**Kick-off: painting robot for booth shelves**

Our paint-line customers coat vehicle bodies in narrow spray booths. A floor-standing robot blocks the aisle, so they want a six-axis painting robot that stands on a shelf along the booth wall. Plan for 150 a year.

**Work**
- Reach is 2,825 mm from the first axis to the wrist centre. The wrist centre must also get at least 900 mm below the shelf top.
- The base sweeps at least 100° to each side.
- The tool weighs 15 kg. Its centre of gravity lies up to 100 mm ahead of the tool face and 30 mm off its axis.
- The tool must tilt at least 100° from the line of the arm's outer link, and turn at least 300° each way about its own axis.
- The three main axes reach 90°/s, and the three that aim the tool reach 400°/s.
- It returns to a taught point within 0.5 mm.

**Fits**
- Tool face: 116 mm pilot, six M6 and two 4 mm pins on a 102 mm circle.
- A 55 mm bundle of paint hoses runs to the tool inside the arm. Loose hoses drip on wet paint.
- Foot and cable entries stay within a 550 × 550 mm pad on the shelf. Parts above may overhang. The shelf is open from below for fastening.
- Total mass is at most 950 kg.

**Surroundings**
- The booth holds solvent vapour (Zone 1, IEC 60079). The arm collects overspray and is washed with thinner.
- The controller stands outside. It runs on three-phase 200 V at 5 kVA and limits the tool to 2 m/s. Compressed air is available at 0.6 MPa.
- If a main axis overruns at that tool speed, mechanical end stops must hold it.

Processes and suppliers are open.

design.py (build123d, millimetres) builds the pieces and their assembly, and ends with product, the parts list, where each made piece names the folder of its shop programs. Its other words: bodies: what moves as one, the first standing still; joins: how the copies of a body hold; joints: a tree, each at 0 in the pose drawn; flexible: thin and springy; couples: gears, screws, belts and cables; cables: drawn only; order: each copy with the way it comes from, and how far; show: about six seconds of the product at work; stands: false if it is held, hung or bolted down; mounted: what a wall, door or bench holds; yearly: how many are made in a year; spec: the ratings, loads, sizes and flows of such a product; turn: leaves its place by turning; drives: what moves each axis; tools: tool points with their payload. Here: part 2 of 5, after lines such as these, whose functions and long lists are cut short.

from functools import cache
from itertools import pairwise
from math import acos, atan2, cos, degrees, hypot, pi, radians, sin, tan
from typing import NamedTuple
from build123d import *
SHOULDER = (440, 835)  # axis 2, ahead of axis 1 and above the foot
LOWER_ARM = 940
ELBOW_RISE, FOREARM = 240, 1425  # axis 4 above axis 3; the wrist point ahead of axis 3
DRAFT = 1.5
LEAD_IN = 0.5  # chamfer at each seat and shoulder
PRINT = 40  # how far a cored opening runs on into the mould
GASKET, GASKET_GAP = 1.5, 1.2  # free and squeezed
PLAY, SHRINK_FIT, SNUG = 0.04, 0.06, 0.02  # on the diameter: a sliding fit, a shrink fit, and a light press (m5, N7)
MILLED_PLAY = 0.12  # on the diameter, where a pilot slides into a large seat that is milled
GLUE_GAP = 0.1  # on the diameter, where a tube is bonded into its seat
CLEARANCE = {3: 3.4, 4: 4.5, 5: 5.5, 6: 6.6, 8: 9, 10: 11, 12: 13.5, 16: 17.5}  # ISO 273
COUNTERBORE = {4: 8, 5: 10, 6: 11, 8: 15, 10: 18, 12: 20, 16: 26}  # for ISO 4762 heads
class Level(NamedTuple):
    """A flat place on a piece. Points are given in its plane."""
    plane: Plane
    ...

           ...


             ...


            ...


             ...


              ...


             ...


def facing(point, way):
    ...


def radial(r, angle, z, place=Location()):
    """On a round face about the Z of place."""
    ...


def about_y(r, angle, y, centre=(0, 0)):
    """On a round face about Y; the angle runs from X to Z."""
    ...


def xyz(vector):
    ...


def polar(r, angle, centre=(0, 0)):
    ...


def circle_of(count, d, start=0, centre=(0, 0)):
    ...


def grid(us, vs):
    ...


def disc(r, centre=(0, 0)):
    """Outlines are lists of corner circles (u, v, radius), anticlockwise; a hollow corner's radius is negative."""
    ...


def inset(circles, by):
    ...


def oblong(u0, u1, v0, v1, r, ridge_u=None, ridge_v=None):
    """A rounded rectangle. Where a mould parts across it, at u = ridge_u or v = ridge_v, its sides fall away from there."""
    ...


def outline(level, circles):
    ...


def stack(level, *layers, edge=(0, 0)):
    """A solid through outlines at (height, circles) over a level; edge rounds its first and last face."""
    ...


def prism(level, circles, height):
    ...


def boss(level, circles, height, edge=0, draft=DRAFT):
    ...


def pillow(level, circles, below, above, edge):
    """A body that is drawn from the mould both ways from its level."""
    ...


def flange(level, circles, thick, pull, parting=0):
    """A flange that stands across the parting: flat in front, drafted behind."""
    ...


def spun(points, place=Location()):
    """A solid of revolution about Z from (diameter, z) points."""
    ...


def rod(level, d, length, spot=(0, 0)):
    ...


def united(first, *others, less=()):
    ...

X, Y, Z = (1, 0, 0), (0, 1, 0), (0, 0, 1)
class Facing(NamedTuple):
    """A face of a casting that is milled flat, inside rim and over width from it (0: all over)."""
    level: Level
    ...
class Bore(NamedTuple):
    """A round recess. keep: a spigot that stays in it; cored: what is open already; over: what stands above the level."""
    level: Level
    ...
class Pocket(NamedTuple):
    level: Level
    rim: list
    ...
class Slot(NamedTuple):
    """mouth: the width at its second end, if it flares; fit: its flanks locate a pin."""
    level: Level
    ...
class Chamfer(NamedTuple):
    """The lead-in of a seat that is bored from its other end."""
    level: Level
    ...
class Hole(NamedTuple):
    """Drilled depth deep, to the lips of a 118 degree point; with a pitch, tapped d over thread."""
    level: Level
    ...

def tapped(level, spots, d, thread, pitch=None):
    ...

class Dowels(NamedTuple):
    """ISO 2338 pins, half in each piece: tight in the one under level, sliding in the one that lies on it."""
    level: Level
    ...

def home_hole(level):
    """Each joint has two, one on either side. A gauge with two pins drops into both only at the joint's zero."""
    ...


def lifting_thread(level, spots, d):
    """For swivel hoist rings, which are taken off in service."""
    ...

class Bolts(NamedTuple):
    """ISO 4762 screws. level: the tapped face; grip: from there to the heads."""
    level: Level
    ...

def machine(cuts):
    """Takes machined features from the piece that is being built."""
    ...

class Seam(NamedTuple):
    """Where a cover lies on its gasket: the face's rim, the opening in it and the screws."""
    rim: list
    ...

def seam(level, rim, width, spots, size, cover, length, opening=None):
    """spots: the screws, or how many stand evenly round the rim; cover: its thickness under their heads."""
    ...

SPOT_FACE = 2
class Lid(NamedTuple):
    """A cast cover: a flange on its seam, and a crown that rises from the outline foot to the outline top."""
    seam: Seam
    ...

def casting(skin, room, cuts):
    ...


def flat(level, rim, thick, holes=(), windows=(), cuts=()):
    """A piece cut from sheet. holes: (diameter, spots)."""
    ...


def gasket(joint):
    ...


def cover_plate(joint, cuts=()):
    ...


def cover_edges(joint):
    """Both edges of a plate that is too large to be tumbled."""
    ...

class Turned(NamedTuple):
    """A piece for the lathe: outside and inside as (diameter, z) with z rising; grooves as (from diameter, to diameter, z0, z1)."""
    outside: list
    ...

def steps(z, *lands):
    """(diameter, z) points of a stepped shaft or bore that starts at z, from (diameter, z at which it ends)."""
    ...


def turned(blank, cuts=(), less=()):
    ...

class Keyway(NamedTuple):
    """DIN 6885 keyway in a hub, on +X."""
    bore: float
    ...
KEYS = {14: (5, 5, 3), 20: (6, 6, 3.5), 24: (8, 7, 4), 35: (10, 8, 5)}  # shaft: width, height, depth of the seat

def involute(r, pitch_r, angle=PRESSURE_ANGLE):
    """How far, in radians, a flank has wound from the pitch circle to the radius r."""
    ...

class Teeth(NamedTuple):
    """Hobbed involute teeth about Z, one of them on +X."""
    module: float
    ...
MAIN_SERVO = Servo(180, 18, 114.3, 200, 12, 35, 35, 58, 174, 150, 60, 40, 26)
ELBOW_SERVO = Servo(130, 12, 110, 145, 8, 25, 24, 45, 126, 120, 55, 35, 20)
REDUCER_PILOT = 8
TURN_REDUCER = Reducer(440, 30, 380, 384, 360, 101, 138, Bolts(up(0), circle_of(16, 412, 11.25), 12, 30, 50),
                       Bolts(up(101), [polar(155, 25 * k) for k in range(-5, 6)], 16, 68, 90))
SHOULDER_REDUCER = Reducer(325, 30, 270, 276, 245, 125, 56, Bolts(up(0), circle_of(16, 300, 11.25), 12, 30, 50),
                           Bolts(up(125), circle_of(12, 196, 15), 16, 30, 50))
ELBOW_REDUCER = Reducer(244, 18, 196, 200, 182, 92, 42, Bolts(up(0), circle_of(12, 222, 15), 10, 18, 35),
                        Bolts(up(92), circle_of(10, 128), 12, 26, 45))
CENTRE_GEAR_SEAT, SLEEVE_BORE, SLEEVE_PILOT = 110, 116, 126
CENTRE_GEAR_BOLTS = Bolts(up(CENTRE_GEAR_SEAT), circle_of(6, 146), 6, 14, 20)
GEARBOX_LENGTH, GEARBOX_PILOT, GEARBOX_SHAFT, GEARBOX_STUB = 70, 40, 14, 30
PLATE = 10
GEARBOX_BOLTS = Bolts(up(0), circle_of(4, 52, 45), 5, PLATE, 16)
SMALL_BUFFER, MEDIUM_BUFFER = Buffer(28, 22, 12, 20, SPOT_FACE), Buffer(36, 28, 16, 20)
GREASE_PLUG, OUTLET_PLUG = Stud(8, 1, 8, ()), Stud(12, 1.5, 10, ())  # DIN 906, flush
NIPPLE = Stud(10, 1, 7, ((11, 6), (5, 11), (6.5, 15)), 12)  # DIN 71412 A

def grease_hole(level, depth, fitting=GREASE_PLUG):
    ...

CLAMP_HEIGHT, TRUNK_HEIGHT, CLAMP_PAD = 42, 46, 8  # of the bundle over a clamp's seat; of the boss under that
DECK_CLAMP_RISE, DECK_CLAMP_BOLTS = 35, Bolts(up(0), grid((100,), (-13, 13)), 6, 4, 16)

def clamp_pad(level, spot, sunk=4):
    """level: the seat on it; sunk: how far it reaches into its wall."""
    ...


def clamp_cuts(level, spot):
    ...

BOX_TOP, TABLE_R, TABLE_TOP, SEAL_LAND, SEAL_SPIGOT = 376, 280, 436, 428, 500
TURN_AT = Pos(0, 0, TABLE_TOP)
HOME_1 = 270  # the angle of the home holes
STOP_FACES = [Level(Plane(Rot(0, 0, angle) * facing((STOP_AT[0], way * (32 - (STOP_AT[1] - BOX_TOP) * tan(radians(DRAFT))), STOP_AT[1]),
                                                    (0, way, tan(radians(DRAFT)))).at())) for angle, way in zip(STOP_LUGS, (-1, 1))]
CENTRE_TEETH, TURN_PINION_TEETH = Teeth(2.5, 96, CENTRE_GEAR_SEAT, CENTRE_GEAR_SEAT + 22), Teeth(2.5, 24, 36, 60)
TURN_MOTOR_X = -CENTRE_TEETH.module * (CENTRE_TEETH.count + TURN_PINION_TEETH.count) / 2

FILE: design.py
CENTRE_GEAR = Turned(steps(CENTRE_TEETH.z0, (CENTRE_TEETH.tip, CENTRE_TEETH.z1)),
                     steps(CENTRE_TEETH.z0, (SLEEVE_PILOT, CENTRE_GEAR_BOLTS.heads.plane.origin.Z), (200, CENTRE_TEETH.z1)))
CENTRE_GEAR_CUTS = [CENTRE_GEAR_BOLTS.clear()]
TURN_PINION = Turned(steps(10, (53, TURN_PINION_TEETH.z0), (TURN_PINION_TEETH.tip, TURN_PINION_TEETH.z1)),
                     steps(10, (MAIN_SERVO.shaft + PLAY, TURN_PINION_TEETH.z1)))
TURN_PINION_KEYWAY = Keyway(MAIN_SERVO.shaft, 10, TURN_PINION_TEETH.z1)
TURN_PINION_CUTS = [tapped(front(26.5), [(0, 22)], 6, 11.5)]


@cache
def make_centre_gear():
    return turned(CENTRE_GEAR, [CENTRE_TEETH, *CENTRE_GEAR_CUTS])


@cache
def make_turn_pinion():
    return turned(TURN_PINION, [TURN_PINION_TEETH, TURN_PINION_KEYWAY, *TURN_PINION_CUTS])


# ---------------------------------------------------------------- turning head and axis 2
SKIRT_FOOT, DECK, HEAD_TOP, HEAD_SIDE, HEAD_WALL = 438, 605, 835, 222, 10
SKIRT = [(548, SKIRT_FOOT), (548, 492), (508, 545), (494, 615)]
SKIRT_ROOM = [(476, SKIRT_FOOT - PRINT), (476, 456), (516, 462), (516, 488), (470, 545), (424, 587)]
CARRIER_RING = (262, 392, 531, 580)  # inside, outside, underside, roof of the gear room
HEAD_BODY = oblong(-294, 207, 592, 830, 40)
DRUM_FACE, DRUM_SEAT, DRUM_RECESS, DRUM_MOTOR, DRUM_END, STOCK = -32.5, -35, 21, -72, -200, 2.5
NECK = [(*SHOULDER, 192), (125, 600, 30), (218, 503, 25)]
NECK_END = [(*SHOULDER, 184), *inset(NECK[1:], 5)]
# On the far side, a web ties the neck's upper wall to the hood's flange and runs out as a gusset into the flange's corner
NECK_WEB, NECK_WEB_TIP = oblong(180, 268, 760, 832, 7), oblong(186, 200, 816, 827, 3)
NECK_ROOM = [(*SHOULDER, 150), (192, 725, 20), (185, 645, 25), (272, 560, 18)]  # this core and the next stay a wall's thickness off that of the skirt
CHIN = [(400, 600, 24), (*SHOULDER, -203), (190, 760, 20), (150, 600, 25), (238, 508, 22)]
CHIN_ROOM = [(360, 596, 12), (170, 750, 20), (192, 647, 15), (280, 547, 12)]
RIB_ANGLE = 68
DRUM_RIBS = [disc(24, polar(194, RIB_ANGLE, SHOULDER)), disc(14, polar(188, RIB_ANGLE - 15, SHOULDER))]
STOP_POST, STOP_Y = oblong(325, 402, 556, 630, 10), 145
CHIN_STOP = Level(Plane((402 - STOP_Y * tan(radians(DRAFT)), STOP_Y, 594), Z, (1, tan(radians(DRAFT)), 0)))
BLOCK_BAR, BLOCK_LENGTH, BLOCK_MITRE = (60, 70), 52, 55  # the lower arm's buffer lands on the lower half of this block's slope, 5 degrees beyond its range
STOP_BOLTS, STOP_DOWELS = Bolts(up(0), grid((10,), (-17, 17)), 16, 15, 40), Dowels(up(0), grid((-16,), (-20, 20)), 12, 30)
STOP_BLOCK_CUTS = [Pocket(up(96), oblong(-48, -14, -50, 50, 11), 11), STOP_BOLTS.seats(42), STOP_BOLTS.clear(), STOP_DOWELS.sliding()]
DOG, DOG_MEETS = oblong(-310, -246, 441, 489, 8), 122  # its ends meet the buffers of axis 1 squarely, so many degrees to either side
SHOULDER_AT = near(DRUM_SEAT).at(SHOULDER)
TURN_MOTOR_AT = down(DECK).at((TURN_MOTOR_X, 0))
SHOULDER_MOTOR_AT = near(DRUM_MOTOR).at(SHOULDER) * Rot(0, 0, 180)
HEAD_RIM = oblong(-298, 216, -230, 230, 34, ridge_v=0)
HOOD_RIM = [*HEAD_RIM[:2], (180, 55, 34), (88, 196, 34), *HEAD_RIM[3:]]  # it leaves a corner of solid iron for the rear stop of axis 2
STOP_CORNER = [(206, 50, 11), (206, 220, 11), (85, 220, 11), (85, 185, 11), (170, 50, 11)]
HOOD_SEAM = seam(up(HEAD_TOP), HOOD_RIM, 26, 20, 6, 10, 20)
CAP_SEAM = seam(far(DRUM_END), disc(178, SHOULDER), 22, circle_of(12, 336, 15, SHOULDER), 6, 10, 20)
PANEL_SEAM = seam(rear(-304), oblong(-258, 258, 618, 830, 30, ridge_u=0), 0, grid((-243, 243), (655, 724, 793)) + grid((-110, 110), (633, 815)),
                  6, 6, 20, opening=oblong(-185, 185, 650, 795, 30))
DUCT_FOOT = Seam(oblong(-52, 142, 630, 806, 30), oblong(-10, 100, 680, 760, 25), Bolts(near(232), grid((-12, 45, 102), (660, 780)), 8, 30, 45))  # metal to metal
DUCT_DOWELS = Dowels(DUCT_FOOT.level, grid((-32, 122), (720,)), 8, 24)  # they centre the duct on axis 2
DECK_CLAMP_AT = up(DECK).at()
HOIST_SPOT, HOME_2 = (-190, 650), -20
TURN_OUTLET_Z, TURN_OUTLET_BOSS = 568, 16  # from the gear room above the reducer, through a web across the skirt
TURN_OUTLET, SHOULDER_INLET = radial(252.5, 270, TURN_OUTLET_Z), facing((SHOULDER[0] + 191, -54, SHOULDER[1]), (1, -0.05, 0))
HEAD_CUTS = [
    Facing(down(SKIRT_FOOT), disc(SKIRT[0][0] / 2), 38),
    Bore(down(CARRIER_RING[2]), TURN_REDUCER.carrier, TABLE_TOP + TURN_REDUCER.length - CARRIER_RING[2], cored=CARRIER_RING[0] - 8, fit=True, ground=True),
    Facing(HOOD_SEAM.level, HEAD_RIM, 28), Pocket(HOOD_SEAM.level.out(STOCK), STOP_CORNER, STOCK), Pocket(up(DECK + 2), oblong(72, 122, -30, 30, 11), 2),
    Pocket(up(DECK + 2), oblong(TURN_MOTOR_X - 92, TURN_MOTOR_X + 92, -92, 92, 12), 2),
    Bore(up(DECK + 2), 30, 2, TURN_REDUCER.carrier_bolts.spots), Bore(up(DECK + 2), 140, 2, cored=110),
    Bore(up(DECK), 130, 13, cored=110, fit=True),
    Bore(up(DECK), MAIN_SERVO.pilot, 5, [(TURN_MOTOR_X, 0)], cored=70, fit=True, ground=True), Bore(near(DRUM_FACE), 340, DRUM_FACE - DRUM_SEAT, [SHOULDER], cored=230),
    Bore(near(DRUM_SEAT), SHOULDER_REDUCER.pilot, REDUCER_PILOT + 1, [SHOULDER], cored=230, fit=True, ground=True),
    Bore(near(DRUM_SEAT - DRUM_RECESS), MAIN_SERVO.pilot, DRUM_SEAT - DRUM_RECESS - DRUM_MOTOR + STOCK + 1, [SHOULDER], cored=90, fit=True, ground=True),
    Facing(DUCT_FOOT.level, DUCT_FOOT.rim), DUCT_DOWELS.tight(),
    Facing(CAP_SEAM.level, CAP_SEAM.rim, 24), Bore(far(DRUM_MOTOR - STOCK), 250, STOCK, [SHOULDER], cored=90),
    Chamfer(far(DRUM_MOTOR), MAIN_SERVO.pilot, [SHOULDER]), Facing(PANEL_SEAM.level, PANEL_SEAM.rim),
    TURN_REDUCER.carrier_bolts.moved(TURN_AT).clear(), MAIN_SERVO.bolts().moved(TURN_MOTOR_AT).tapped(),
    SHOULDER_REDUCER.case_bolts.moved(SHOULDER_AT).tapped(), MAIN_SERVO.bolts().moved(SHOULDER_MOTOR_AT).tapped(),
    HOOD_SEAM.bolts.tapped(), CAP_SEAM.bolts.tapped(), PANEL_SEAM.bolts.tapped(), DUCT_FOOT.bolts.tapped(),
    STOP_BOLTS.moved(CHIN_STOP.at()).tapped(), STOP_DOWELS.moved(CHIN_STOP.at()).tight()._replace(depth=22), DECK_CLAMP_BOLTS.moved(DECK_CLAMP_AT).tapped(),
    *(lifting_thread(level, [HOIST_SPOT], 16) for level in (near(HEAD_SIDE), far(-HEAD_SIDE))), lifting_thread(radial(216.5, -RIB_ANGLE, -110, near(0).at(SHOULDER)), [(0, 0)], 16),
    home_hole(radial(SKIRT[0][0] / 2, HOME_1, 465)), home_hole(radial(NECK[0][2], HOME_2, -42, near(0).at(SHOULDER))),
    grease_hole(TURN_OUTLET, 123, OUTLET_PLUG), grease_hole(SHOULDER_INLET, 76, NIPPLE)]


def dog():
    ends = [rod(face.out(SMALL_BUFFER.height).back(), 200, 60).moved(Rot(0, 0, way * DOG_MEETS)) for face, way in zip(STOP_FACES, (-1, 1))]
    return united(pillow(near(0), DOG, 125, 125, 3), less=ends)


@cache
def head_skin():
    with BuildPart() as skin:
        add(spun([(0, SKIRT_FOOT), *SKIRT, (0, SKIRT[-1][1] + 30)]))
        add(pillow(near(0), HEAD_BODY, HEAD_SIDE, HEAD_SIDE, 18))
        add(flange(HOOD_SEAM.level, HEAD_RIM, 26, Y))
        add(flange(PANEL_SEAM.level, PANEL_SEAM.rim, 22, Y))
        add(pillow(near(0), oblong(-298, -250, 780, 824, 12), 206, 206, 3))  # blends the two flanges
        add(stack(far(0), (-DRUM_FACE, NECK), (-DRUM_END - 6, NECK_END), edge=(0, 5)))
        add(stack(far(0), (-DRUM_FACE, NECK_WEB), (-DRUM_END - 12, inset(NECK_WEB, 4)), (HEAD_SIDE - 2, NECK_WEB_TIP)))
        add(boss(far(DRUM_END + 12), inset(CAP_SEAM.rim, -0.3), 12))
        add([boss(far(DRUM_FACE), rib, 150, 5) for rib in DRUM_RIBS])
        add(pillow(near(0), CHIN, 45, 70, 10))
        add(pillow(near(0), STOP_POST, 52, STOP_Y + BLOCK_BAR[1] / 2 + 2, 4))
        add(dog())
        add(boss(near(HEAD_SIDE - 20), inset(DUCT_FOOT.rim, -1), 30))
        for u0, u1 in ((-215, -160), (-266, -246)):  # pads for the rating plates
            add(boss(near(HEAD_SIDE - 5), oblong(u0, u1, 695, 790, 6), 12, 1.5))
    return skin.part


@cache
def head_room():
    inner, outer, under, roof_z = CARRIER_RING
    skirt = [(0, SKIRT_ROOM[0][1]), *SKIRT_ROOM, (outer + 6, SKIRT_ROOM[-1][1]), (outer, under), (inner, under), (inner, roof_z), (0, roof_z)]
    side = HEAD_SIDE - HEAD_WALL
    with BuildPart() as room:
        add(stack(near(0), *((y, oblong(-280, 196, DECK + 2, 806, 24)) for y in (-side, side)), edge=(10, 10)))
        add([boss(level, disc(22, HOIST_SPOT), 34, 3) for level in (far(side + 1), near(-side - 1))], mode=Mode.SUBTRACT)
        add(spun(skirt))
        add(prism(far(-inner / 2 - 10), oblong(-TURN_OUTLET_BOSS, TURN_OUTLET_BOSS, TURN_OUTLET_Z - TURN_OUTLET_BOSS, DECK, 10), 110), mode=Mode.SUBTRACT)
        add(rod(up(roof_z - 5), 116, 45))
        add(HOOD_SEAM.mouth(32))
        add(PANEL_SEAM.mouth(35))
        add(DUCT_FOOT.mouth(28))
        add(stack(far(0), (STOCK - DRUM_MOTOR, NECK_ROOM), (-DRUM_END - 18, inset(NECK_ROOM, 2)), edge=(6, 6)))
        add(stack(far(0), (STOCK - DRUM_MOTOR, disc(174, SHOULDER)), (-DRUM_END - 30, disc(166, SHOULDER)), (-DRUM_END - 20, CAP_SEAM.opening),
                  (PRINT - DRUM_END, inset(CAP_SEAM.opening, 2)), edge=(8, 0)))
        add(rod(near(DRUM_MOTOR - 10), 100, 80, SHOULDER))
        add(stack(near(DRUM_SEAT), (-DRUM_RECESS, disc(120, SHOULDER)), (10, disc(121, SHOULDER)), edge=(3, 0)))
        add(stack(down(DECK + 10), (0, disc(39, (TURN_MOTOR_X, 0))), (73, disc(38, (TURN_MOTOR_X, 0))), edge=(0, 3)))
        add(pillow(near(0), CHIN_ROOM, 100, 57, 6))
    return room.part


@cache
def make_head():
    return casting(head_skin(), head_room(), HEAD_CUTS)


@cache
def make_stop_block():
    height, width = BLOCK_BAR
    rise = height / 2 * tan(radians(BLOCK_MITRE))
    with BuildPart() as block:
        with BuildSketch(Plane.XZ):
            Polygon((-height / 2, 0), (height / 2, 0), (height / 2, BLOCK_LENGTH - rise), (-height / 2, BLOCK_LENGTH + rise), align=None)
        extrude(amount=width / 2, both=True)
        machine(STOP_BLOCK_CUTS)
    return block.part


def hood_plan(ahead, side, crease, behind, narrow):
    """Its sides turn in at a crease toward the rear."""
    half = [(ahead, side), (crease, side + 3), (behind, narrow)]
    return [(x, y, 30) for x, y in half + [(x, -y) for x, y in half[::-1]]]


HOOD_ROOF = [(120, 800, 20), (120, 868, 20), (-95, 940, 60), (-320, 980, 20), (-320, 800, 20)]  # from the side: flat over the motor, and sloping down in front


class RoofedLid(Lid):
    def crown(self, wall, *layers):
        body = (stack(self.seam.cover, *layers) & prism(far(300), inset(HOOD_ROOF, wall), 600)).solid()
        roof_edges = [edge for face in body.faces() if face.normal_at().Z > 0.7 for edge in face.edges()]
        return body.fillet(self.edge - wall, [edge for edge in roof_edges if sum(edge.is_same(other) for other in roof_edges) == 1])


HOOD = RoofedLid(HOOD_SEAM, hood_plan(28, 174, -175, -244, 165), hood_plan(12, 140, -153, -226, 132), 200, 24, band=0)
SHOULDER_CAP = Lid(CAP_SEAM, disc(159, SHOULDER), disc(146, SHOULDER), 156, 36)


@cache
def make_hood():
    return casting(HOOD.skin(), HOOD.room(), HOOD.cuts())


@cache
def make_shoulder_cap():
    return casting(SHOULDER_CAP.skin(), SHOULDER_CAP.room(), SHOULDER_CAP.cuts())


@cache
def make_head_panel():
    return cover_plate(PANEL_SEAM, cover_edges(PANEL_SEAM))


@cache
def make_hood_gasket():
    return gasket(HOOD_SEAM)


@cache
def make_shoulder_cap_gasket():
    return gasket(CAP_SEAM)


@cache
def make_head_panel_gasket():
    return gasket(PANEL_SEAM)


# The dog-leg duct takes the harness from the head's side to the lower arm's hub.
DUCT_RIM = [(*SHOULDER, 132), (235, 898, -75), (-25, 790, 34), (-25, 648, 34), (295, 705, 90)]
DUCT_TOP = [(*SHOULDER, 68), (235, 898, -118), (18, 762, 24), (18, 688, 24), (295, 705, 36)]
DUCT_SEAM = seam(near(310), DUCT_RIM, 19, 18, 6, 8, 20)
DUCT_PARTING, DUCT_FLOOR, DUCT_HUB = 250, 264, 238
HUB_SEAL, TOP_SEAL = (220, 250, 15, True), (150, 180, 15, True)  # at axes 2 and 3, with grease between their two lips
TRACK_WALL, TRACK_LENGTH, TRACK_FIT = 4, 20, 0.1  # each runs on a hardened sleeve that is shrunk on its duct's spigot
DUCT_SPIGOT = (HUB_SEAL[0] - 2 * TRACK_WALL, DUCT_HUB - TRACK_LENGTH)
DUCT_CLAMP = near(DUCT_FLOOR + CLAMP_PAD - SPOT_FACE), (190, 722)
DUCT_CUTS = [
    Facing(DUCT_SEAM.level, DUCT_RIM, 22), DUCT_FOOT.bolts.seats(SPOT_FACE),
    Facing(far(DUCT_SPIGOT[1]), disc(DUCT_SPIGOT[0] / 2 + 3, SHOULDER), 18), Facing(DUCT_FOOT.level.back(), DUCT_FOOT.rim),
    Bore(far(DUCT_SPIGOT[1]), DUCT_SPIGOT[0] + 42, TRACK_LENGTH, [SHOULDER], keep=DUCT_SPIGOT[0], fit=True),
    DUCT_DOWELS.sliding(), DUCT_FOOT.bolts.clear(), DUCT_SEAM.bolts.tapped(), *clamp_cuts(*DUCT_CLAMP)]
DUCT_COVER = Lid(DUCT_SEAM, inset(DUCT_RIM, 17), DUCT_TOP, 66, 14)


@cache
def duct_skin():
    with BuildPart() as skin:
        add(stack(near(0), (DUCT_PARTING, inset(DUCT_RIM, -1.5)), (DUCT_SEAM.level.plane.origin.Y, DUCT_RIM)))
        add(stack(near(0), (DUCT_HUB, disc(169, SHOULDER)), (DUCT_PARTING, disc(170, SHOULDER)), (DUCT_PARTING + 8, disc(168, SHOULDER)),
                  (DUCT_PARTING + 44, disc(135, SHOULDER))))
        add(stack(near(0), (DUCT_SPIGOT[1], disc(DUCT_SPIGOT[0] / 2 + 3, SHOULDER)), (DUCT_HUB + 1, disc(DUCT_SPIGOT[0] / 2 + 4, SHOULDER))))
        add(stack(DUCT_FOOT.level, (0, DUCT_FOOT.rim), (19, inset(DUCT_FOOT.rim, -0.5))))
    return skin.part


@cache
def duct_room():
    with BuildPart() as room:
        add(stack(near(0), (DUCT_FLOOR, inset(DUCT_RIM, 17)), (DUCT_SEAM.level.plane.origin.Y + PRINT, inset(DUCT_RIM, 20)), edge=(4, 0)))
        add(stack(near(0), *((y, disc(r, SHOULDER)) for y, r in ((DUCT_HUB + 10, 158), (DUCT_PARTING + 6, 158), (DUCT_PARTING + 40, 114))), edge=(3, 0)))
        add(boss(far(DUCT_FLOOR + 6), disc(100, SHOULDER), 52 + PRINT))
        add(boss(far(DUCT_FLOOR + 6), inset(DUCT_FOOT.opening, -1), 37 + PRINT))
        add(clamp_pad(*DUCT_CLAMP), mode=Mode.SUBTRACT)
    return room.part


@cache
def make_shoulder_duct():
    return casting(duct_skin(), duct_room(), DUCT_CUTS)


@cache
def make_shoulder_duct_cover():
    return casting(DUCT_COVER.skin(), DUCT_COVER.room(), DUCT_COVER.cuts())


@cache
def make_shoulder_duct_gasket():
    return gasket(DUCT_SEAM)


def seal_track(seal):
    """A 15 degree cone leads the lip on to it."""
    d = seal[0]
    return Turned([(d - 1.6, 0), (d, 3), (d, TRACK_LENGTH)], steps(0, (d - 2 * TRACK_WALL - TRACK_FIT, TRACK_LENGTH)))


@cache
def make_shoulder_seal_track():
    return turned(seal_track(HUB_SEAL))


@cache
def make_elbow_seal_track():
    return turned(seal_track(TOP_SEAL))


# ---------------------------------------------------------------- lower arm: Z runs along it from axis 2
ARM_ROWS = [  # along it; rear, front; far, near
    (0, -165, 165, 100, 231), (130, -147, 160, 100, 231), (260, -142, 140, 106, 238), (400, -148, 109, 124, 254),
    (540, -141, 92, 150, 274), (680, -123, 86, 167, 285), (810, -104, 90, 170, 286), (940, -100, 100, 170, 286)]
ARM_CORNER, ARM_WALL = 24, 8
ELBOW = (0, LOWER_ARM)
HUB, TOP_HUB = ((-28, 190), (235, 180)), ((166, 128), (290, 126))  # far and near end: Y, radius
HUB_BEAD = ((HUB[0][0], 194), (8, 193), (16, 187))  # round the hub's open end: Y, radius
NAME_RAILS = (418, 470)  # two pads for the name plate
HUB_WEB, TOP_WEB = (84, 122), 198  # as cast
ELBOW_SEAT = 78
SHOULDER_CARRIER_AT, ELBOW_CARRIER_AT = near(DRUM_SEAT).at(), near(ELBOW_SEAT).at(ELBOW)
HUB_BOLTS, TOP_BOLTS = SHOULDER_REDUCER.carrier_bolts.moved(SHOULDER_CARRIER_AT), ELBOW_REDUCER.carrier_bolts.moved(ELBOW_CARRIER_AT)
ARM_SEAM = seam(near(292), oblong(-88, 62, 548, 785, 16, ridge_u=0), 0, grid((-74, 48), range(568, 765, 49)), 5, 4, 14, opening=oblong(-52, 30, 600, 745, 20))
ARM_STOP = front(163), (STOP_Y, 170)
REAR_STOP = facing((-164, 140, 186), (-sin(radians(42)), 0, -cos(radians(42))))  # its buffer lands on the head's top at 42 degrees
HOME_3 = 200
HUB_CLAMP = near(HUB_WEB[1] + CLAMP_PAD - SPOT_FACE), (0, 57)
ARM_CLAMP = near(184), (-11, 715)  # behind the arm's cover
# The grease leaves each reducer's output side through the web that its carrier is bolted to, between two of the screws
SHOULDER_OUTLET_ANGLE, ELBOW_OUTLET_ANGLE = 270, 54
HUB_FLOOR, TOP_FLOOR = far(DRUM_SEAT + SHOULDER_REDUCER.length), far(ELBOW_SEAT + ELBOW_REDUCER.length)
SHOULDER_OUTLET, ELBOW_OUTLET = about_y(185.2, SHOULDER_OUTLET_ANGLE, 106), about_y(127.9, ELBOW_OUTLET_ANGLE, 184, ELBOW)
ARM_EARTH = Bolts(near(HUB_WEB[1] - SPOT_FACE), [(0, 0)], 6, 1.6, 12)
ARM_FACES = [
    Facing(far(HUB[0][0]), disc(HUB_BEAD[0][1]), 24), Facing(far(TOP_HUB[0][0]), disc(TOP_HUB[0][1], ELBOW)),
    Facing(near(HUB[1][0]), disc(HUB[1][1]), 64), Facing(near(TOP_HUB[1][0]), disc(TOP_HUB[1][1], ELBOW), 46), Facing(ARM_SEAM.level, ARM_SEAM.rim)]
ARM_CUTS = [
    *ARM_FACES, *(face.edge() for face in ARM_FACES),
    Bore(far(HUB_WEB[0]), SHOULDER_REDUCER.carrier, DRUM_SEAT + SHOULDER_REDUCER.length - HUB_WEB[0], fit=True, ground=True),
    Bore(far(TOP_HUB[0][0]), ELBOW_REDUCER.carrier, ELBOW_SEAT + ELBOW_REDUCER.length - TOP_HUB[0][0], [ELBOW], fit=True, ground=True),
    Bore(near(HUB[1][0]), HUB_SEAL[1], HUB_SEAL[2], cored=230, fit=True), Bore(near(TOP_HUB[1][0]), TOP_SEAL[1], TOP_SEAL[2], [ELBOW], cored=160, fit=True),
    HUB_BOLTS.seats(SPOT_FACE, 30), TOP_BOLTS.seats(SPOT_FACE, 30), HUB_BOLTS.clear(), TOP_BOLTS.clear(), ARM_SEAM.bolts.tapped(),
    MEDIUM_BUFFER.bolts(*ARM_STOP).tapped(), MEDIUM_BUFFER.bolts(REAR_STOP).tapped(), *clamp_cuts(*HUB_CLAMP), *clamp_cuts(*ARM_CLAMP),
    lifting_thread(up(LOWER_ARM + TOP_HUB[0][1]), [(0, 184)], 12),
    home_hole(radial(HUB_BEAD[0][1], HOME_2, -16, near(0).at())), home_hole(radial(TOP_HUB[0][1], HOME_3, 178, near(0).at(ELBOW))),
    Bore(ARM_EARTH.level.out(SPOT_FACE), 30, SPOT_FACE), ARM_EARTH.tapped(),
    Bore(HUB_FLOOR, 164, 4), Bore(HUB_FLOOR.out(-4), 28, 13, [polar(66, SHOULDER_OUTLET_ANGLE)]), grease_hole(SHOULDER_OUTLET, 114, OUTLET_PLUG),
    Hole(TOP_FLOOR, [polar(15, ELBOW_OUTLET_ANGLE, ELBOW)], 10, 14), grease_hole(ELBOW_OUTLET, 113, OUTLET_PLUG)]


def shank(wall=0):
    return Solid.make_loft([outline(up(s), inset(oblong(x0, x1, y0, y1, ARM_CORNER, ridge_u=0), wall)) for s, x0, x1, y0, y1 in ARM_ROWS])


@cache
def arm_skin():
    with BuildPart() as skin:
        add(shank())
        add(stack(near(0), *((y, disc(r)) for y, r in HUB)))
        add(stack(near(0), *((y, disc(r)) for y, r in HUB_BEAD)))
        add(stack(near(0), *((y, disc(r, ELBOW)) for y, r in TOP_HUB)))
        add(prism(ARM_SEAM.level, ARM_SEAM.rim, -40))
        for z in NAME_RAILS:
            add(shank().moved(Pos(0, 5, 0)) & prism(near(230), oblong(-80, 12, z, z + 30, 8, ridge_u=0), 60))
        add(boss(front(130), disc(21, ARM_STOP[1]), ARM_STOP[0].plane.origin.X - 130, 2))
        add(boss(rear(-128), oblong(118, 162, 158, 228, 6), 54, 2) & rod(REAR_STOP, 200, 100).moved(Pos(REAR_STOP.normal * -100)))
        add(pillow(front(0), oblong(140, 185, 708, 748, 8), 25, 53, 4))  # lugs that meet the elbow's buffers
        add(boss(rear(-100), oblong(170, 204, LOWER_ARM - 18, LOWER_ARM + 18, 8), 85, 4))
    return skin.part


@cache
def arm_room():
    webs = [rod(far(HUB_WEB[1]), 400, 200), rod(near(215), 330, 40), rod(far(TOP_WEB), 280, 60, ELBOW), rod(near(270), 240, 40, ELBOW),
            rod(front(124), 36, 42, ARM_STOP[1]), rod(rear(-128), 36, 30, (140, 206))]
    with BuildPart() as room:
        add(shank(ARM_WALL) & Solid.make_box(400, 400, 790, Plane((-200, 0, 95))))
        add(webs, mode=Mode.SUBTRACT)
        add(stack(near(0), (HUB[0][0] - PRINT, disc(175)), (HUB_WEB[0], disc(171)), edge=(0, 8)))
        add(stack(near(0), (HUB_WEB[1], disc(170)), (215, disc(167)), edge=(8, 8)))
        add(clamp_pad(*HUB_CLAMP), mode=Mode.SUBTRACT)
        add(rod(near(200), 238, 35 + PRINT))
        add(stack(near(0), (TOP_WEB, disc(116, ELBOW)), (270, disc(115, ELBOW)), edge=(8, 8)))
        add(rod(near(260), 168, 30 + PRINT, ELBOW))
        add(prism(ARM_SEAM.level.out(-45), ARM_SEAM.opening, 45 + PRINT))
        add(clamp_pad(*ARM_CLAMP, 8), mode=Mode.SUBTRACT)
    return room.part


@cache
def make_lower_arm():
    return casting(arm_skin(), arm_room(), ARM_CUTS)


@cache
def make_arm_cover():
    return cover_plate(ARM_SEAM)


@cache
def make_arm_gasket():
    return gasket(ARM_SEAM)


# ---------------------------------------------------------------- elbow housing: X runs along the forearm from axis 3
CENTRE = (0, ELBOW_RISE)  # of the forearm, in Y and Z
HOUSING_REAR, HOUSING_FRONT, HOUSING_SIDE, HOUSING_WALL, BULKHEAD = 20, 400, 128, 9, 372
ROOF = ((0, 362), (25, 360), (HOUSING_SIDE, 312))  # Y, Z
BELLY = {-HOUSING_SIDE: (22, -22, 165), 0: (22, -22, 170), HOUSING_SIDE: (14, -14, 155)}
WHEEL_MODULE, WHEEL_TEETH, PINION_TEETH = 2, 68, 22
SHAFT_CIRCLE = WHEEL_MODULE * (WHEEL_TEETH + PINION_TEETH)
SHAFT_ANGLES = {"twist": 90, "bend": 210, "roll": 330}
SHAFTS = [polar(SHAFT_CIRCLE / 2, angle, CENTRE) for angle in SHAFT_ANGLES.values()]
HOSE_TUBE_D, HOSE_TUBE_WALL, HOSE_TUBE_SPAN = 80, 2.5, (-230, 389)
SHAFT_D = 20
BULKHEAD_SEAL, SHAFT_SEAL = (HOSE_TUBE_D, 95, 8), (SHAFT_D, 35, 7)  # they close the purged room toward the gear case
SHAFT_GUARD = (45, 1.5, (27, 240))  # diameter, wall, span: it keeps the cables from a lower shaft
ELBOW_MOTOR, ELBOW_BOSS = 50, (134, 160)
ELBOW_AT, ELBOW_MOTOR_AT = near(ELBOW_SEAT).at(), near(ELBOW_MOTOR).at()
CABLE_TUBE_AT, PORT_AT, RECESS = (188, 114), (105, 260), HOUSING_SIDE - 7
CABLE_HOLES = [(78, 285), (-78, 285)]
BOX_FOOT_RIM = [(94, 178, 26), (94, 292, 26), (20, 350, 26), (-20, 350, 26), (-94, 292, 26), (-94, 178, 26)]
BOX_SEAM = seam(rear(HOUSING_REAR), [(104, 184, 34), (104, 312, 34), (0, 362, 34), (-104, 312, 34), (-104, 184, 34), (0, 181.5, 34)], 0,
                grid((-129, 129), (190, 245, 300)) + [(-70, 354), (0, 385), (70, 354)], 6, 10, 20, opening=inset(BOX_FOOT_RIM, 6))
PLATE_BOLTS = Bolts(rear(HOUSING_REAR), [(-98, 250), (98, 250), (-54, 322), (54, 322), (0, 178)], 6, PLATE, 20)
ELBOW_CAP_SEAM = seam(far(-HOUSING_SIDE - 3), disc(120), 15, circle_of(8, 225, 22.5), 6, 8, 20)
PORT_SEAM = seam(near(RECESS), disc(48, PORT_AT), 20, circle_of(4, 78, 45, PORT_AT), 5, 4, 14)
CABLE_TUBE_BOLTS = Bolts(near(RECESS), circle_of(6, 142, 0, CABLE_TUBE_AT), 6, 8, 16)

CASE_RIM = oblong(-147, 147, 92, 388, 70, ridge_u=0)
CASE_BOLTS = Bolts(front(HOUSING_FRONT), [polar(156, a, CENTRE) for a in (58, 122, 148, 212, 238, 302, 328)], 8, 20, 35)
CASE_DOWELS = Dowels(CASE_BOLTS.level, [polar(160, a, CENTRE) for a in (135, 315)], 8, 24)
PLATE_DOWELS = Dowels(PLATE_BOLTS.level, grid((-66, 66), (245,)), 6, 14)
CABLE_TUBE_FLANGE, CABLE_TUBE_DOWEL = 160, Dowels(near(RECESS), [polar(71, 90, CABLE_TUBE_AT)], 6, 14)
# The stops of axis 3 are steel pins, each sunk into the housing and sleeved in rubber
ELBOW_STOPS = [(near(HOUSING_SIDE - SPOT_FACE), (215, 8)), (near(156), (50, 164))]
STOP_PIN_D, STOP_PIN_HEIGHT, STOP_PIN_SPIGOT, STOP_PIN_COLLAR = 36, 38, (30, 8), (50, 4)  # spigot and collar: diameter, length
STOP_PIN_BOLT = Bolts(up(-STOP_PIN_SPIGOT[1] - 0.5), [(0, 0)], 12, 31, 55)
STOP_PIN = Turned(steps(-STOP_PIN_SPIGOT[1], (STOP_PIN_SPIGOT[0] - PLAY, 0), STOP_PIN_COLLAR, (STOP_PIN_D, STOP_PIN_HEIGHT)),
                  steps(-STOP_PIN_SPIGOT[1], (CLEARANCE[12], STOP_PIN_BOLT.heads.plane.origin.Z), (COUNTERBORE[12], STOP_PIN_HEIGHT)))
ELBOW_INLET = rear(-144.7).moved(Pos(0, (ELBOW_MOTOR + ELBOW_SEAT - REDUCER_PILOT - 1) / 2, 0))  # through the wall between motor and reducer
ROOF_PAD = oblong(88, 162, 345, 372, 6)
HOUSING_CUTS = [
    Facing(near(ELBOW_BOSS[1]), disc(ELBOW_BOSS[0]), 12), Bore(near(ELBOW_SEAT + STOCK), 246, STOCK, cored=90),
    Bore(near(ELBOW_SEAT), ELBOW_REDUCER.pilot, REDUCER_PILOT + 1, cored=90, fit=True),
    Bore(near(ELBOW_SEAT - REDUCER_PILOT - 1), ELBOW_SERVO.pilot, ELBOW_SEAT - REDUCER_PILOT - ELBOW_MOTOR + STOCK, cored=90, fit=True),
    Bore(near(HOUSING_SIDE), CABLE_TUBE_FLANGE, HOUSING_SIDE - RECESS, [CABLE_TUBE_AT], cored=80, fit=True), CABLE_TUBE_DOWEL.tight(),
    Bore(near(HOUSING_SIDE), 102, HOUSING_SIDE - RECESS, [PORT_AT], cored=50),
    *(cut for level, spot in ELBOW_STOPS for cut in (Bore(level.out(SPOT_FACE), 54, SPOT_FACE, [spot]), Bore(level, STOP_PIN_SPIGOT[0], STOP_PIN_SPIGOT[1] + 0.5, [spot], fit=True),
                                                     STOP_PIN_BOLT.moved(level.at(spot)).tapped())),
    Facing(ELBOW_CAP_SEAM.level, ELBOW_CAP_SEAM.rim, 17), Bore(far(ELBOW_MOTOR - STOCK), 174, STOCK, cored=90),
    Chamfer(far(ELBOW_MOTOR), ELBOW_SERVO.pilot),
    Facing(front(HOUSING_FRONT), CASE_RIM), Bore(front(HOUSING_FRONT), 100 + SNUG, 10, [CENTRE], cored=60, fit=True),
    Bore(front(HOUSING_FRONT - 10), BULKHEAD_SEAL[1], 9, [CENTRE], cored=60, fit=True), Bore(front(HOUSING_FRONT - 19), HOSE_TUBE_D + 0.4, 10, [CENTRE], cored=60),
    Bore(front(HOUSING_FRONT), 42 - SNUG / 2, 12, SHAFTS, fit=True), Bore(front(HOUSING_FRONT - 12), SHAFT_SEAL[1], SHAFT_SEAL[2] + 1, SHAFTS, fit=True),
    Bore(front(HOUSING_FRONT - 20), 28, 9, SHAFTS),
    Facing(BOX_SEAM.level, BOX_SEAM.rim), Bore(BOX_SEAM.level, 64, 7, SHAFTS), Bore(BOX_SEAM.level, HOSE_TUBE_D + GLUE_GAP, 27, [CENTRE], cored=60, fit=True),
    Bore(BOX_SEAM.level, 36, 27, CABLE_HOLES), Bore(BOX_SEAM.level.out(-7), SHAFT_GUARD[0] + GLUE_GAP, 28, SHAFTS, fit=True), PLATE_DOWELS.tight(),
    ELBOW_REDUCER.case_bolts.moved(ELBOW_AT).tapped(), ELBOW_SERVO.bolts().moved(ELBOW_MOTOR_AT).tapped(), ELBOW_CAP_SEAM.bolts.tapped(),
    PORT_SEAM.bolts.tapped(), CABLE_TUBE_BOLTS.tapped(), CASE_BOLTS.tapped(), CASE_DOWELS.tight(),
    BOX_SEAM.bolts.tapped(), PLATE_BOLTS.tapped(), lifting_thread(up(372), grid((125,), (-20, 20)), 10), home_hole(radial(ELBOW_BOSS[0] + 0.5, HOME_3, 150, near(0).at())),
    grease_hole(ELBOW_INLET, 91, NIPPLE)]


def housing_bodies(wall=0, rear_x=30, front_x=392):
    """The upper box under its roof, and the belly round axis 3."""
    edge = (4, 4) if wall else (8, 8)
    rows = [(-y, z) for y, z in ROOF[:0:-1]] + list(ROOF)
    box = [(y - wall * y / HOUSING_SIDE, oblong(rear_x + abs(y) / 38, front_x - abs(y) / 38, 105 + wall + abs(y) / 38, z - 1.1 * wall, 24 - wall)) for y, z in rows]
    belly = [(y - (wall + 0.0) * y / HOUSING_SIDE, inset([circle, (front_x - 50 + wall, 128, 38 - abs(y) / 38), (-108, 96, 30 - abs(y) / 38)], wall)) for y, circle in BELLY.items()]
    return stack(near(0), *box, edge=edge), stack(near(0), *belly, edge=edge)


@cache
def housing_skin():
    with BuildPart() as skin:
        add(housing_bodies())
        add(flange(BOX_SEAM.level, BOX_SEAM.rim, 25, Y))
        add(flange(CASE_BOLTS.level, CASE_RIM, 22, Y))
        add(stack(near(0), (HOUSING_SIDE - 10, disc(ELBOW_BOSS[0] + 1)), (ELBOW_BOSS[1], disc(ELBOW_BOSS[0]))))
        add(boss(far(8 - HOUSING_SIDE), inset(ELBOW_CAP_SEAM.rim, -0.3), 11))
        add(boss(near(HOUSING_SIDE - 10), disc(26, ELBOW_STOPS[1][1]), 40, 2))
        add(pillow(near(0), ROOF_PAD, 38, 38, 2))
    return skin.part


@cache
def housing_room():
    pads = [rod(near(ELBOW_MOTOR - STOCK), 276, 100), rod(near(RECESS - 16), 176, 30, CABLE_TUBE_AT), rod(near(RECESS - 16), 124, 30, PORT_AT),
            *(rod(level.out(-48), 44, 48, spot) for level, spot in ELBOW_STOPS), boss(down(360), oblong(110, 140, -36, 36, 12), 15),
            rod(near(RECESS - 20), 60, 30, ELBOW_STOPS[0][1]), *(rod(ELBOW_CAP_SEAM.level.out(-20), 14, 18, spot) for spot in ELBOW_CAP_SEAM.bolts.spots)]
    with BuildPart() as room:
        add(housing_bodies(HOUSING_WALL, HOUSING_REAR + 22, BULKHEAD + 3))
        add(pads, mode=Mode.SUBTRACT)
        add(stack(near(0), (ELBOW_SEAT + STOCK, disc(126.5)), (ELBOW_BOSS[1] + PRINT, disc(124.5))))
        add(rod(near(ELBOW_MOTOR - 10), 100, 50))
        add(ELBOW_CAP_SEAM.mouth(16))
        add(boss(near(RECESS - 20), disc(45, CABLE_TUBE_AT), 27 + PRINT))
        add(PORT_SEAM.mouth(20))
        add(rod(front(BULKHEAD - 10), 70, 38 + PRINT, CENTRE))
        add(rod(rear(HOUSING_REAR + 35), 70, 35 + PRINT, CENTRE))
    return room.part


@cache
def make_elbow_housing():
    return casting(housing_skin(), housing_room(), HOUSING_CUTS)


@cache
def make_stop_pin():
    return turned(STOP_PIN)


ELBOW_CAP = Lid(ELBOW_CAP_SEAM, disc(103), disc(98), 58, 22)
BOX_LENGTH, BOX_BOSS = 232, 12
MOTOR_BOX = Lid(BOX_SEAM, BOX_FOOT_RIM, inset(BOX_FOOT_RIM, 4.5), BOX_LENGTH, 10, 5, 0, 0)
HOSE_SEAL = (76, 100, 10)
BOX_END = BOX_SEAM.cover.out(BOX_LENGTH + BOX_BOSS)
MOTOR_BOX_CUTS = [*MOTOR_BOX.cuts(), Bore(BOX_END, HOSE_SEAL[1], HOSE_SEAL[2], [CENTRE], fit=True), Bore(BOX_END.out(-HOSE_SEAL[2]), HOSE_TUBE_D + 6, 9, [CENTRE])]


@cache
def make_elbow_cap():
    return casting(ELBOW_CAP.skin(), ELBOW_CAP.room(), ELBOW_CAP.cuts())


@cache
def motor_box_skin():
    return united(MOTOR_BOX.skin(), boss(BOX_END.out(-BOX_BOSS - 2), disc(60, CENTRE), BOX_BOSS + 2, 3))


@cache
def make_motor_box():
    return casting(motor_box_skin(), MOTOR_BOX.room(), MOTOR_BOX_CUTS)


@cache
def make_hose_seal():
    """A gland ring at its free size: between tube and seat it is squeezed by a sixth."""
    return turned(Turned(steps(0, (HOSE_SEAL[1], HOSE_SEAL[2])), steps(0, (HOSE_SEAL[0], HOSE_SEAL[2]))))


@cache
def make_port_cover():
    return cover_plate(PORT_SEAM)


@cache
def make_elbow_cap_gasket():
    return gasket(ELBOW_CAP_SEAM)


@cache
def make_motor_box_gasket():
    return flat(BOX_SEAM.level, BOX_SEAM.rim, GASKET, [(CLEARANCE[6], BOX_SEAM.bolts.spots)], [BOX_SEAM.opening])


@cache
def make_port_gasket():
    return gasket(PORT_SEAM)


PLATE_BACK = PLATE_BOLTS.heads
GROMMET = (28, 34, 40)  # bore, the hole that it fits, flange
PLATE_RIM = inset(BOX_FOOT_RIM, 7.5)
GEARBOXES_AT = [PLATE_BACK.back().at(spot) for spot in SHAFTS]
PLATE_HOLES = [(CLEARANCE[6], PLATE_BOLTS.spots), (GROMMET[1], CABLE_HOLES), (HOSE_TUBE_D + 1, [CENTRE]), (GEARBOX_PILOT - 1, SHAFTS),
               (CLEARANCE[5], [(y + u, z + v) for y, z in SHAFTS for u, v in GEARBOX_BOLTS.spots])]
PLATE_CUTS = [Bore(PLATE_BACK, GEARBOX_PILOT, PLATE + 0.5, SHAFTS, cored=GEARBOX_PILOT - 1, fit=True),
              Hole(PLATE_BACK, PLATE_DOWELS.spots, PLATE_DOWELS.d + SNUG, PLATE + 1, reamed=True)]


@cache
def make_motor_plate():
    return flat(PLATE_BOLTS.level, PLATE_RIM, PLATE, PLATE_HOLES, cuts=PLATE_CUTS)


@cache
def make_grommet():
    bore, hole, rim = GROMMET
    return turned(Turned(steps(-PLATE, (hole + 0.6, 0), (rim, 3)), steps(-PLATE, (bore, 3))))


def tube(d, wall, span):
    with BuildPart() as piece:
        with BuildSketch(Plane.XY.offset(span[0])):
            Circle(d / 2)
            Circle(d / 2 - wall, mode=Mode.SUBTRACT)
        extrude(amount=span[1] - span[0])
    return piece.part


def hose_tube_end(way):
    """Its chamfers outside and inside, each from the end inward. At the front, a long one leads the bulkhead seal on."""
    z, bore = HOSE_TUBE_SPAN[way > 0], HOSE_TUBE_D - 2 * HOSE_TUBE_WALL
    drop, length = (1, 3) if way > 0 else (LEAD_IN, LEAD_IN)
    return [(HOSE_TUBE_D - 2 * drop, z), (HOSE_TUBE_D, z - way * length)], [(bore + 2 * LEAD_IN, z), (bore, z - way * LEAD_IN)]


@cache
def make_hose_tube():
    (rear_outside, rear_inside), (front_outside, front_inside) = hose_tube_end(-1), hose_tube_end(1)
    return united(spun([*rear_outside, *front_outside[::-1], *front_inside, *rear_inside[::-1]]))


@cache
def make_shaft_guard():
    return tube(*SHAFT_GUARD)


# The pear-shaped duct and its tube take the harness from the lower arm's top back into the housing.
PEAR_RIM = [(0, 0, 128), (*CABLE_TUBE_AT, 78)]
PEAR_TOP = [(0, 0, 92), (*CABLE_TUBE_AT, 42)]
PEAR_SEAM = seam(near(350), PEAR_RIM, 18, 12, 6, 8, 20)
PEAR_PARTING, PEAR_FLOOR, PEAR_HUB = 306, 322, 293
PEAR_SPIGOT = (TOP_SEAL[0] - 2 * TRACK_WALL, PEAR_HUB - TRACK_LENGTH)
CABLE_TUBE_D, CABLE_TUBE_BORE, CABLE_TUBE_END = 120, 88, PEAR_PARTING + 3
PEAR_BOLTS = Bolts(near(CABLE_TUBE_END), circle_of(4, 104, 76, CABLE_TUBE_AT), 6, PEAR_FLOOR - SPOT_FACE - CABLE_TUBE_END, 20)
PEAR_DOWEL = Dowels(PEAR_BOLTS.level, [polar(52, 121, CABLE_TUBE_AT)], 6, 14)  # with the tube's own, it centres the duct on axis 3
PEAR_ANGLE = degrees(atan2(*CABLE_TUBE_AT[::-1]))
PEAR_CLAMP = near(PEAR_FLOOR + CLAMP_PAD - SPOT_FACE), polar(143, PEAR_ANGLE)
PEAR_CUTS = [
    Facing(PEAR_SEAM.level, PEAR_RIM, 20), PEAR_BOLTS.seats(SPOT_FACE), Facing(far(PEAR_SPIGOT[1]), disc(PEAR_SPIGOT[0] / 2 + 3), 18),
    Bore(far(PEAR_SPIGOT[1]), PEAR_SPIGOT[0] + 42, TRACK_LENGTH, keep=PEAR_SPIGOT[0], fit=True), PEAR_DOWEL.sliding(),
    Bore(far(PEAR_PARTING), CABLE_TUBE_D, CABLE_TUBE_END - PEAR_PARTING, [CABLE_TUBE_AT], cored=78, fit=True), PEAR_BOLTS.clear(), PEAR_SEAM.bolts.tapped(),
    *clamp_cuts(*PEAR_CLAMP)]
PEAR_COVER = Lid(PEAR_SEAM, inset(PEAR_RIM, 16), PEAR_TOP, 68, 24)
CABLE_TUBE_PLACE = near(0).at(CABLE_TUBE_AT)
CABLE_TUBE = Turned(steps(RECESS, (CABLE_TUBE_FLANGE - MILLED_PLAY, RECESS + CABLE_TUBE_BOLTS.grip), (CABLE_TUBE_D - MILLED_PLAY, CABLE_TUBE_END)),
                    steps(RECESS, (CABLE_TUBE_BORE, CABLE_TUBE_END)))
CABLE_TUBE_CUTS = [CABLE_TUBE_BOLTS.within(CABLE_TUBE_PLACE).clear(), PEAR_BOLTS.within(CABLE_TUBE_PLACE).tapped(),
                   CABLE_TUBE_DOWEL.moved(CABLE_TUBE_PLACE.inverse()).sliding(), PEAR_DOWEL.moved(CABLE_TUBE_PLACE.inverse()).tight()]


@cache
def pear_skin():
    with BuildPart() as skin:
        add(stack(near(0), (PEAR_PARTING, inset(PEAR_RIM, -1.2)), (PEAR_SEAM.level.plane.origin.Y, PEAR_RIM)))
        add(boss(far(PEAR_PARTING), disc(TOP_HUB[1][1]), PEAR_PARTING - PEAR_HUB))
        add(stack(near(0), (PEAR_SPIGOT[1], disc(PEAR_SPIGOT[0] / 2 + 3)), (PEAR_HUB + 1, disc(PEAR_SPIGOT[0] / 2 + 4))))
    return skin.part


@cache
def pear_room():
    with BuildPart() as room:
        add(stack(near(0), (PEAR_FLOOR, inset(PEAR_RIM, 16)), (PEAR_SEAM.level.plane.origin.Y + PRINT, inset(PEAR_RIM, 19)), edge=(3, 0)))
        add(boss(far(PEAR_FLOOR + 6), disc(110), PEAR_FLOOR - PEAR_HUB - 4, 4))
        add(boss(far(PEAR_FLOOR + 6), disc(66), 55 + PRINT))
        add(boss(far(PEAR_FLOOR + 6), disc(43, CABLE_TUBE_AT), 22 + PRINT))
        add(clamp_pad(*PEAR_CLAMP), mode=Mode.SUBTRACT)
    return room.part


@cache
def make_elbow_duct():
    return casting(pear_skin(), pear_room(), PEAR_CUTS)


@cache
def make_elbow_duct_cover():
    return casting(PEAR_COVER.skin(), PEAR_COVER.room(), PEAR_COVER.cuts())


@cache
def make_elbow_duct_gasket():
    return gasket(PEAR_SEAM)


@cache
def make_cable_tube():
    return turned(CABLE_TUBE, CABLE_TUBE_CUTS)


# ---------------------------------------------------------------- gear case, shafts and tubes of the wrist drive
CASE_FRONT, NOSE_FACE, CASE_NOSE_R, CASE_WALL_AT = 535, 575, 136, 548
CASE_BODY = [(*polar(r, angle + 90 * k, CENTRE), 26) for k in range(4) for r, angle in ((126, 21), (126, 69))]
CASE_BODY_FRONT = [(*polar(r, angle + 90 * k, CENTRE), 26) for k in range(4) for r, angle in ((122, 21), (122, 69))]
FOREARM_PILOT, FOREARM_ROOT = 226, 606
FOREARM_BOLTS = Bolts(front(NOSE_FACE), circle_of(8, 240, 22.5, CENTRE), 6, 24, 35)
HATCH_SEAM = seam(near(145), oblong(430, 514, 246, 342, 12), 0, grid((440, 504), (256, 332)), 5, 4, 14, opening=oblong(448, 496, 260, 328, 11))
CASE_NIPPLE, CASE_DRAIN = (radial(CASE_NOSE_R + 1.1, angle, x, front(0).at(CENTRE)) for angle, x in ((90, 555), (270, 542)))
CASE_CUTS = [
    Facing(rear(HOUSING_FRONT), CASE_RIM, 50), Facing(front(NOSE_FACE), disc(CASE_NOSE_R, CENTRE), 76),
    Bore(front(NOSE_FACE), FOREARM_PILOT, 3.5, [CENTRE], cored=120, fit=True), Bore(front(NOSE_FACE - 3.5), 32, 10, SHAFTS, fit=True),
    Bore(front(NOSE_FACE - 13.5), 26, 15, SHAFTS),
    Pocket(HATCH_SEAM.level.out(5), oblong(420, 530, 225, 365, 12), 5), Pocket(HATCH_SEAM.level, HATCH_SEAM.opening, 60),
    CASE_BOLTS.clear(), *CASE_DOWELS.hole_and_slot(), FOREARM_BOLTS.tapped(), HATCH_SEAM.bolts.tapped(17),
    grease_hole(CASE_NIPPLE, 36, NIPPLE), grease_hole(CASE_DRAIN, 22)]


@cache
def gear_case_skin():
    with BuildPart() as skin:
        add(boss(front(HOUSING_FRONT), CASE_RIM, CASE_BOLTS.grip, 3))
        add(stack(front(0), (HOUSING_FRONT + 5, CASE_BODY), (CASE_FRONT, CASE_BODY_FRONT), edge=(0, 5)))
        add(stack(front(0), (CASE_FRONT - 15, disc(CASE_NOSE_R + 1.5, CENTRE)), (NOSE_FACE, disc(CASE_NOSE_R, CENTRE))))
        add(boss(front(HOUSING_FRONT), oblong(90, 150, 236, 352, 10), 124, 4))
    return skin.part


@cache
def gear_case_room():
    with BuildPart() as room:
        add(stack(front(0), (HOUSING_FRONT - PRINT, inset(CASE_BODY, 14)), (HOUSING_FRONT, inset(CASE_BODY, 11)), (CASE_FRONT - 10, inset(CASE_BODY_FRONT, 10)), edge=(0, 5)))
        add(boss(front(CASE_FRONT - 20), disc(119, CENTRE), CASE_WALL_AT - CASE_FRONT + 20, 4))
        add(boss(front(CASE_WALL_AT - 5), disc(65, CENTRE), 32 + PRINT))
    return room.part


@cache
def make_gear_case():
    return casting(gear_case_skin(), gear_case_room(), CASE_CUTS)


@cache
def make_hatch():
    return cover_plate(HATCH_SEAM)


@cache
def make_hatch_gasket():
    return gasket(HATCH_SEAM)


# Shafts, wheels and tubes are drawn along Z, which counts as the housing's X does
# Each gearbox plugs into its shaft by a jaw coupling without backlash, so the motor plate comes off to the rear with all three drives on it
COUPLING_D, COUPLING_HUB, COUPLING_SLIT, COUPLING_SPAN = 40, 17, 1.5, (22, 72)  # a screw clamps each hub, and a key backs it up
COUPLING_BOLTS = Bolts(near(-COUPLING_SLIT / 2), [(-13, COUPLING_HUB / 2)], 5, 6.5, 14)
JAW_BORE, JAW_LENGTH, JAW_ANGLE, SPIDER_THICK, SPIDER_PRELOAD = 20, 14, 30, 12, 0.4  # each leg is drawn so many degrees into the jaws on both sides of it
SHAFT_SPAN, JOURNAL = (COUPLING_SPAN[1] - COUPLING_HUB, 571), 561.5
SHAFT_TRACK = (HOUSING_FRONT - 26, HOUSING_FRONT - 12)  # hardened under the seal; ahead of its bearing the shaft is under size, so that this slides on
# From the rear bearing to a circlip, two sleeves set each pinion at its wheel, with 0.4 of end play for the loose half. A shim stops the front bearing
SLEEVE_D, SLEEVES = 25, {"twist": (5, 95), "bend": (50, 50), "roll": (95, 5)}  # behind and ahead of the pinion
CIRCLIP_AT, CIRCLIP_THICK, CIRCLIP_GROOVE = 539.1, 1.2, 19  # DIN 471
FRONT_SHIM = (22, 31.8, 1.4)  # DIN 988
SHAFT_SEATS = (SHAFT_D + SNUG / 2, 15 + SNUG / 2)  # k5, for the rear and the front bearing
DRIVE_SHAFT = Turned(steps(SHAFT_SPAN[0], (GEARBOX_SHAFT, COUPLING_SPAN[1]), (SHAFT_SEATS[0], HOUSING_FRONT))
                     + steps(HOUSING_FRONT + 2, (SHAFT_D - SNUG, JOURNAL), (SHAFT_SEATS[1], SHAFT_SPAN[1])),
                     grooves=[(SHAFT_D, CIRCLIP_GROOVE, CIRCLIP_AT - 0.1, CIRCLIP_AT + CIRCLIP_THICK)])
SHAFT_KEYS = {"coupling": (SHAFT_SPAN[0] + 1.5, 14), "pinion": (405, 120)}  # start and length of the keyseats
DRIVE_SHAFT_CUTS = [Slot(front(d / 2), ((0, start + KEYS[d][0] / 2), (0, start + length - KEYS[d][0] / 2)), KEYS[d][0] - SNUG, KEYS[d][2])
                    for d, (start, length) in zip((GEARBOX_SHAFT, SHAFT_D), SHAFT_KEYS.values())]
WHEELS_AT, WHEEL_FACE, SPUR_BACKLASH = {"twist": 420, "bend": 465, "roll": 510}, 24, 0.05
# Scissors gears: four C-springs press a pin of the pinion and a pin of the loose half together with 500 N, 7.5 N m, so that the two halves fill the wheel's gap.
PINION_HUB, PINION_FACE, SCISSORS_FACE = 15, 14, 6.5
LEAF, LEAVES, LEAF_RADII, LEAF_PRELOAD = 0.8, 4, (10.5, 18), 0.35  # each end is drawn so far into its pin
PINION_CUT = Teeth(WHEEL_MODULE, PINION_TEETH, 0, PINION_FACE, SPUR_BACKLASH)
SCISSORS_AT = PINION_FACE + LEAVES * LEAF + 0.1
SCISSORS_CUT = PINION_CUT._replace(z0=SCISSORS_AT, z1=SCISSORS_AT + SCISSORS_FACE)
PINION = Turned(steps(-PINION_HUB, (36, 0), (PINION_CUT.tip, PINION_FACE)), steps(-PINION_HUB, (SHAFT_D, PINION_FACE)))
SCISSORS = Turned(steps(SCISSORS_AT, (SCISSORS_CUT.tip, SCISSORS_CUT.z1)), steps(SCISSORS_AT, (SHAFT_D + SNUG, SCISSORS_CUT.z1)))
FIXED_PIN, LOOSE_PIN = polar(15, 164), polar(15, 196)  # the pinion's pin also keeps the loose half within 0.2 of its place while it is out of mesh
FIXED_PIN_SIZE, FIXED_PIN_SEAT, LOOSE_PIN_SIZE = (5, 16), 6.5, (4, 8)
PINION_KEYWAY = Keyway(SHAFT_D, -PINION_HUB, PINION_FACE)
PINION_CUTS = [Hole(up(PINION_FACE), [FIXED_PIN], FIXED_PIN_SIZE[0], FIXED_PIN_SEAT + 2, reamed=True), tapped(front(18), [(0, -7.5)], 5, 10)]
SCISSORS_CUTS = [Hole(up(SCISSORS_CUT.z1), [FIXED_PIN], FIXED_PIN_SIZE[0] + 0.4, SCISSORS_FACE + 1),
                 Hole(up(SCISSORS_CUT.z1), [LOOSE_PIN], LOOSE_PIN_SIZE[0], SCISSORS_FACE + 1, reamed=True)]
TUBE_WALL, TAIL_END = 2.5, -128
TUBES = {"twist": (80, HOUSING_FRONT - 10, 478), "bend": (95, 478, 526), "roll": (110, 526, 572)}  # diameter, rear end, end of the pressed seats
TUBE_FRONTS = {"twist": FOREARM - 94, "bend": FOREARM - 100, "roll": FOREARM - 106}  # staggered, so that the wrist's hubs enter one after another
# Side-fit involute splines of module 1, after ISO 4156; a tube's bore is their pitch diameter. They have the 25 degrees and the full depth of the shop's hob
SPLINES = {axis: Teeth(1, round(d - 2 * TUBE_WALL), TAIL_END, TAIL_END + 22, PLAY, 25) for axis, (d, _, _) in TUBES.items()}
SPLINE_DEPTH, SPLINE_START = 1.25, FOREARM + TAIL_END - 1  # in the tubes
WHEEL_CUTS = {axis: Teeth(WHEEL_MODULE, WHEEL_TEETH, z, z + WHEEL_FACE, SPUR_BACKLASH) for axis, z in WHEELS_AT.items()}
WHEEL_TIP = WHEEL_CUTS["roll"].tip
# Where a bearing's second ring meets its seat in the arm, it slides on, and a retaining compound of medium strength keeps it from creeping
WHEELS = {
    "twist": Turned(steps(HOUSING_FRONT, (87, 403), (100, 420), (WHEEL_TIP, 420 + WHEEL_FACE), (100, 462), (87, 465)), steps(HOUSING_FRONT, (80 - SHRINK_FIT, 465))),
    "bend": Turned(steps(465, (WHEEL_TIP, 465 + WHEEL_FACE), (114, 507), (103, 510)), steps(465, (100 + PLAY, 475), (92, 478), (95 - SHRINK_FIT, 510))),
    "roll": Turned(steps(510, (WHEEL_TIP, 510 + WHEEL_FACE), (126, 544), (120, 572)), steps(510, (120 + PLAY, 523), (107, 526), (110 - SHRINK_FIT, 572)))}


def tube_mouth(axis):
    """A cone leads the hub's teeth in."""
    bore, front_end = TUBES[axis][0] - 2 * TUBE_WALL, TUBE_FRONTS[axis]
    return [(bore, front_end - 2.5), (bore + 3, front_end)]


def tube_relief(axis):
    """The groove in which the slotting tool runs out."""
    bore = TUBES[axis][0] - 2 * TUBE_WALL
    return (bore, bore + 2 * SPLINE_DEPTH + 0.3, SPLINE_START - 3, SPLINE_START)


def tube_spline(axis):
    """The corners of the spaces for a hub's teeth, one of them on +X; their flanks are straight, as the standard allows."""
    teeth = SPLINES[axis]
    r, touch = teeth.module * teeth.count / 2, teeth.module * (teeth.count + 1) / 2  # the flanks touch at half their height
    half = pi / (2 * teeth.count) - involute(touch, r, teeth.angle)
    slope = tan(acos(r * cos(radians(teeth.angle)) / touch) - half)
    inner, outer = r - 0.2, r + SPLINE_DEPTH
    space = [Vector(x, way * (touch * half - (x - touch) * slope)) for x, way in ((inner, -1), (outer, -1), (outer, 1), (inner, 1))]
    return [xyz(corner.rotate(Axis.Z, 360 * k / teeth.count))[:2] for k in range(teeth.count) for corner in space]
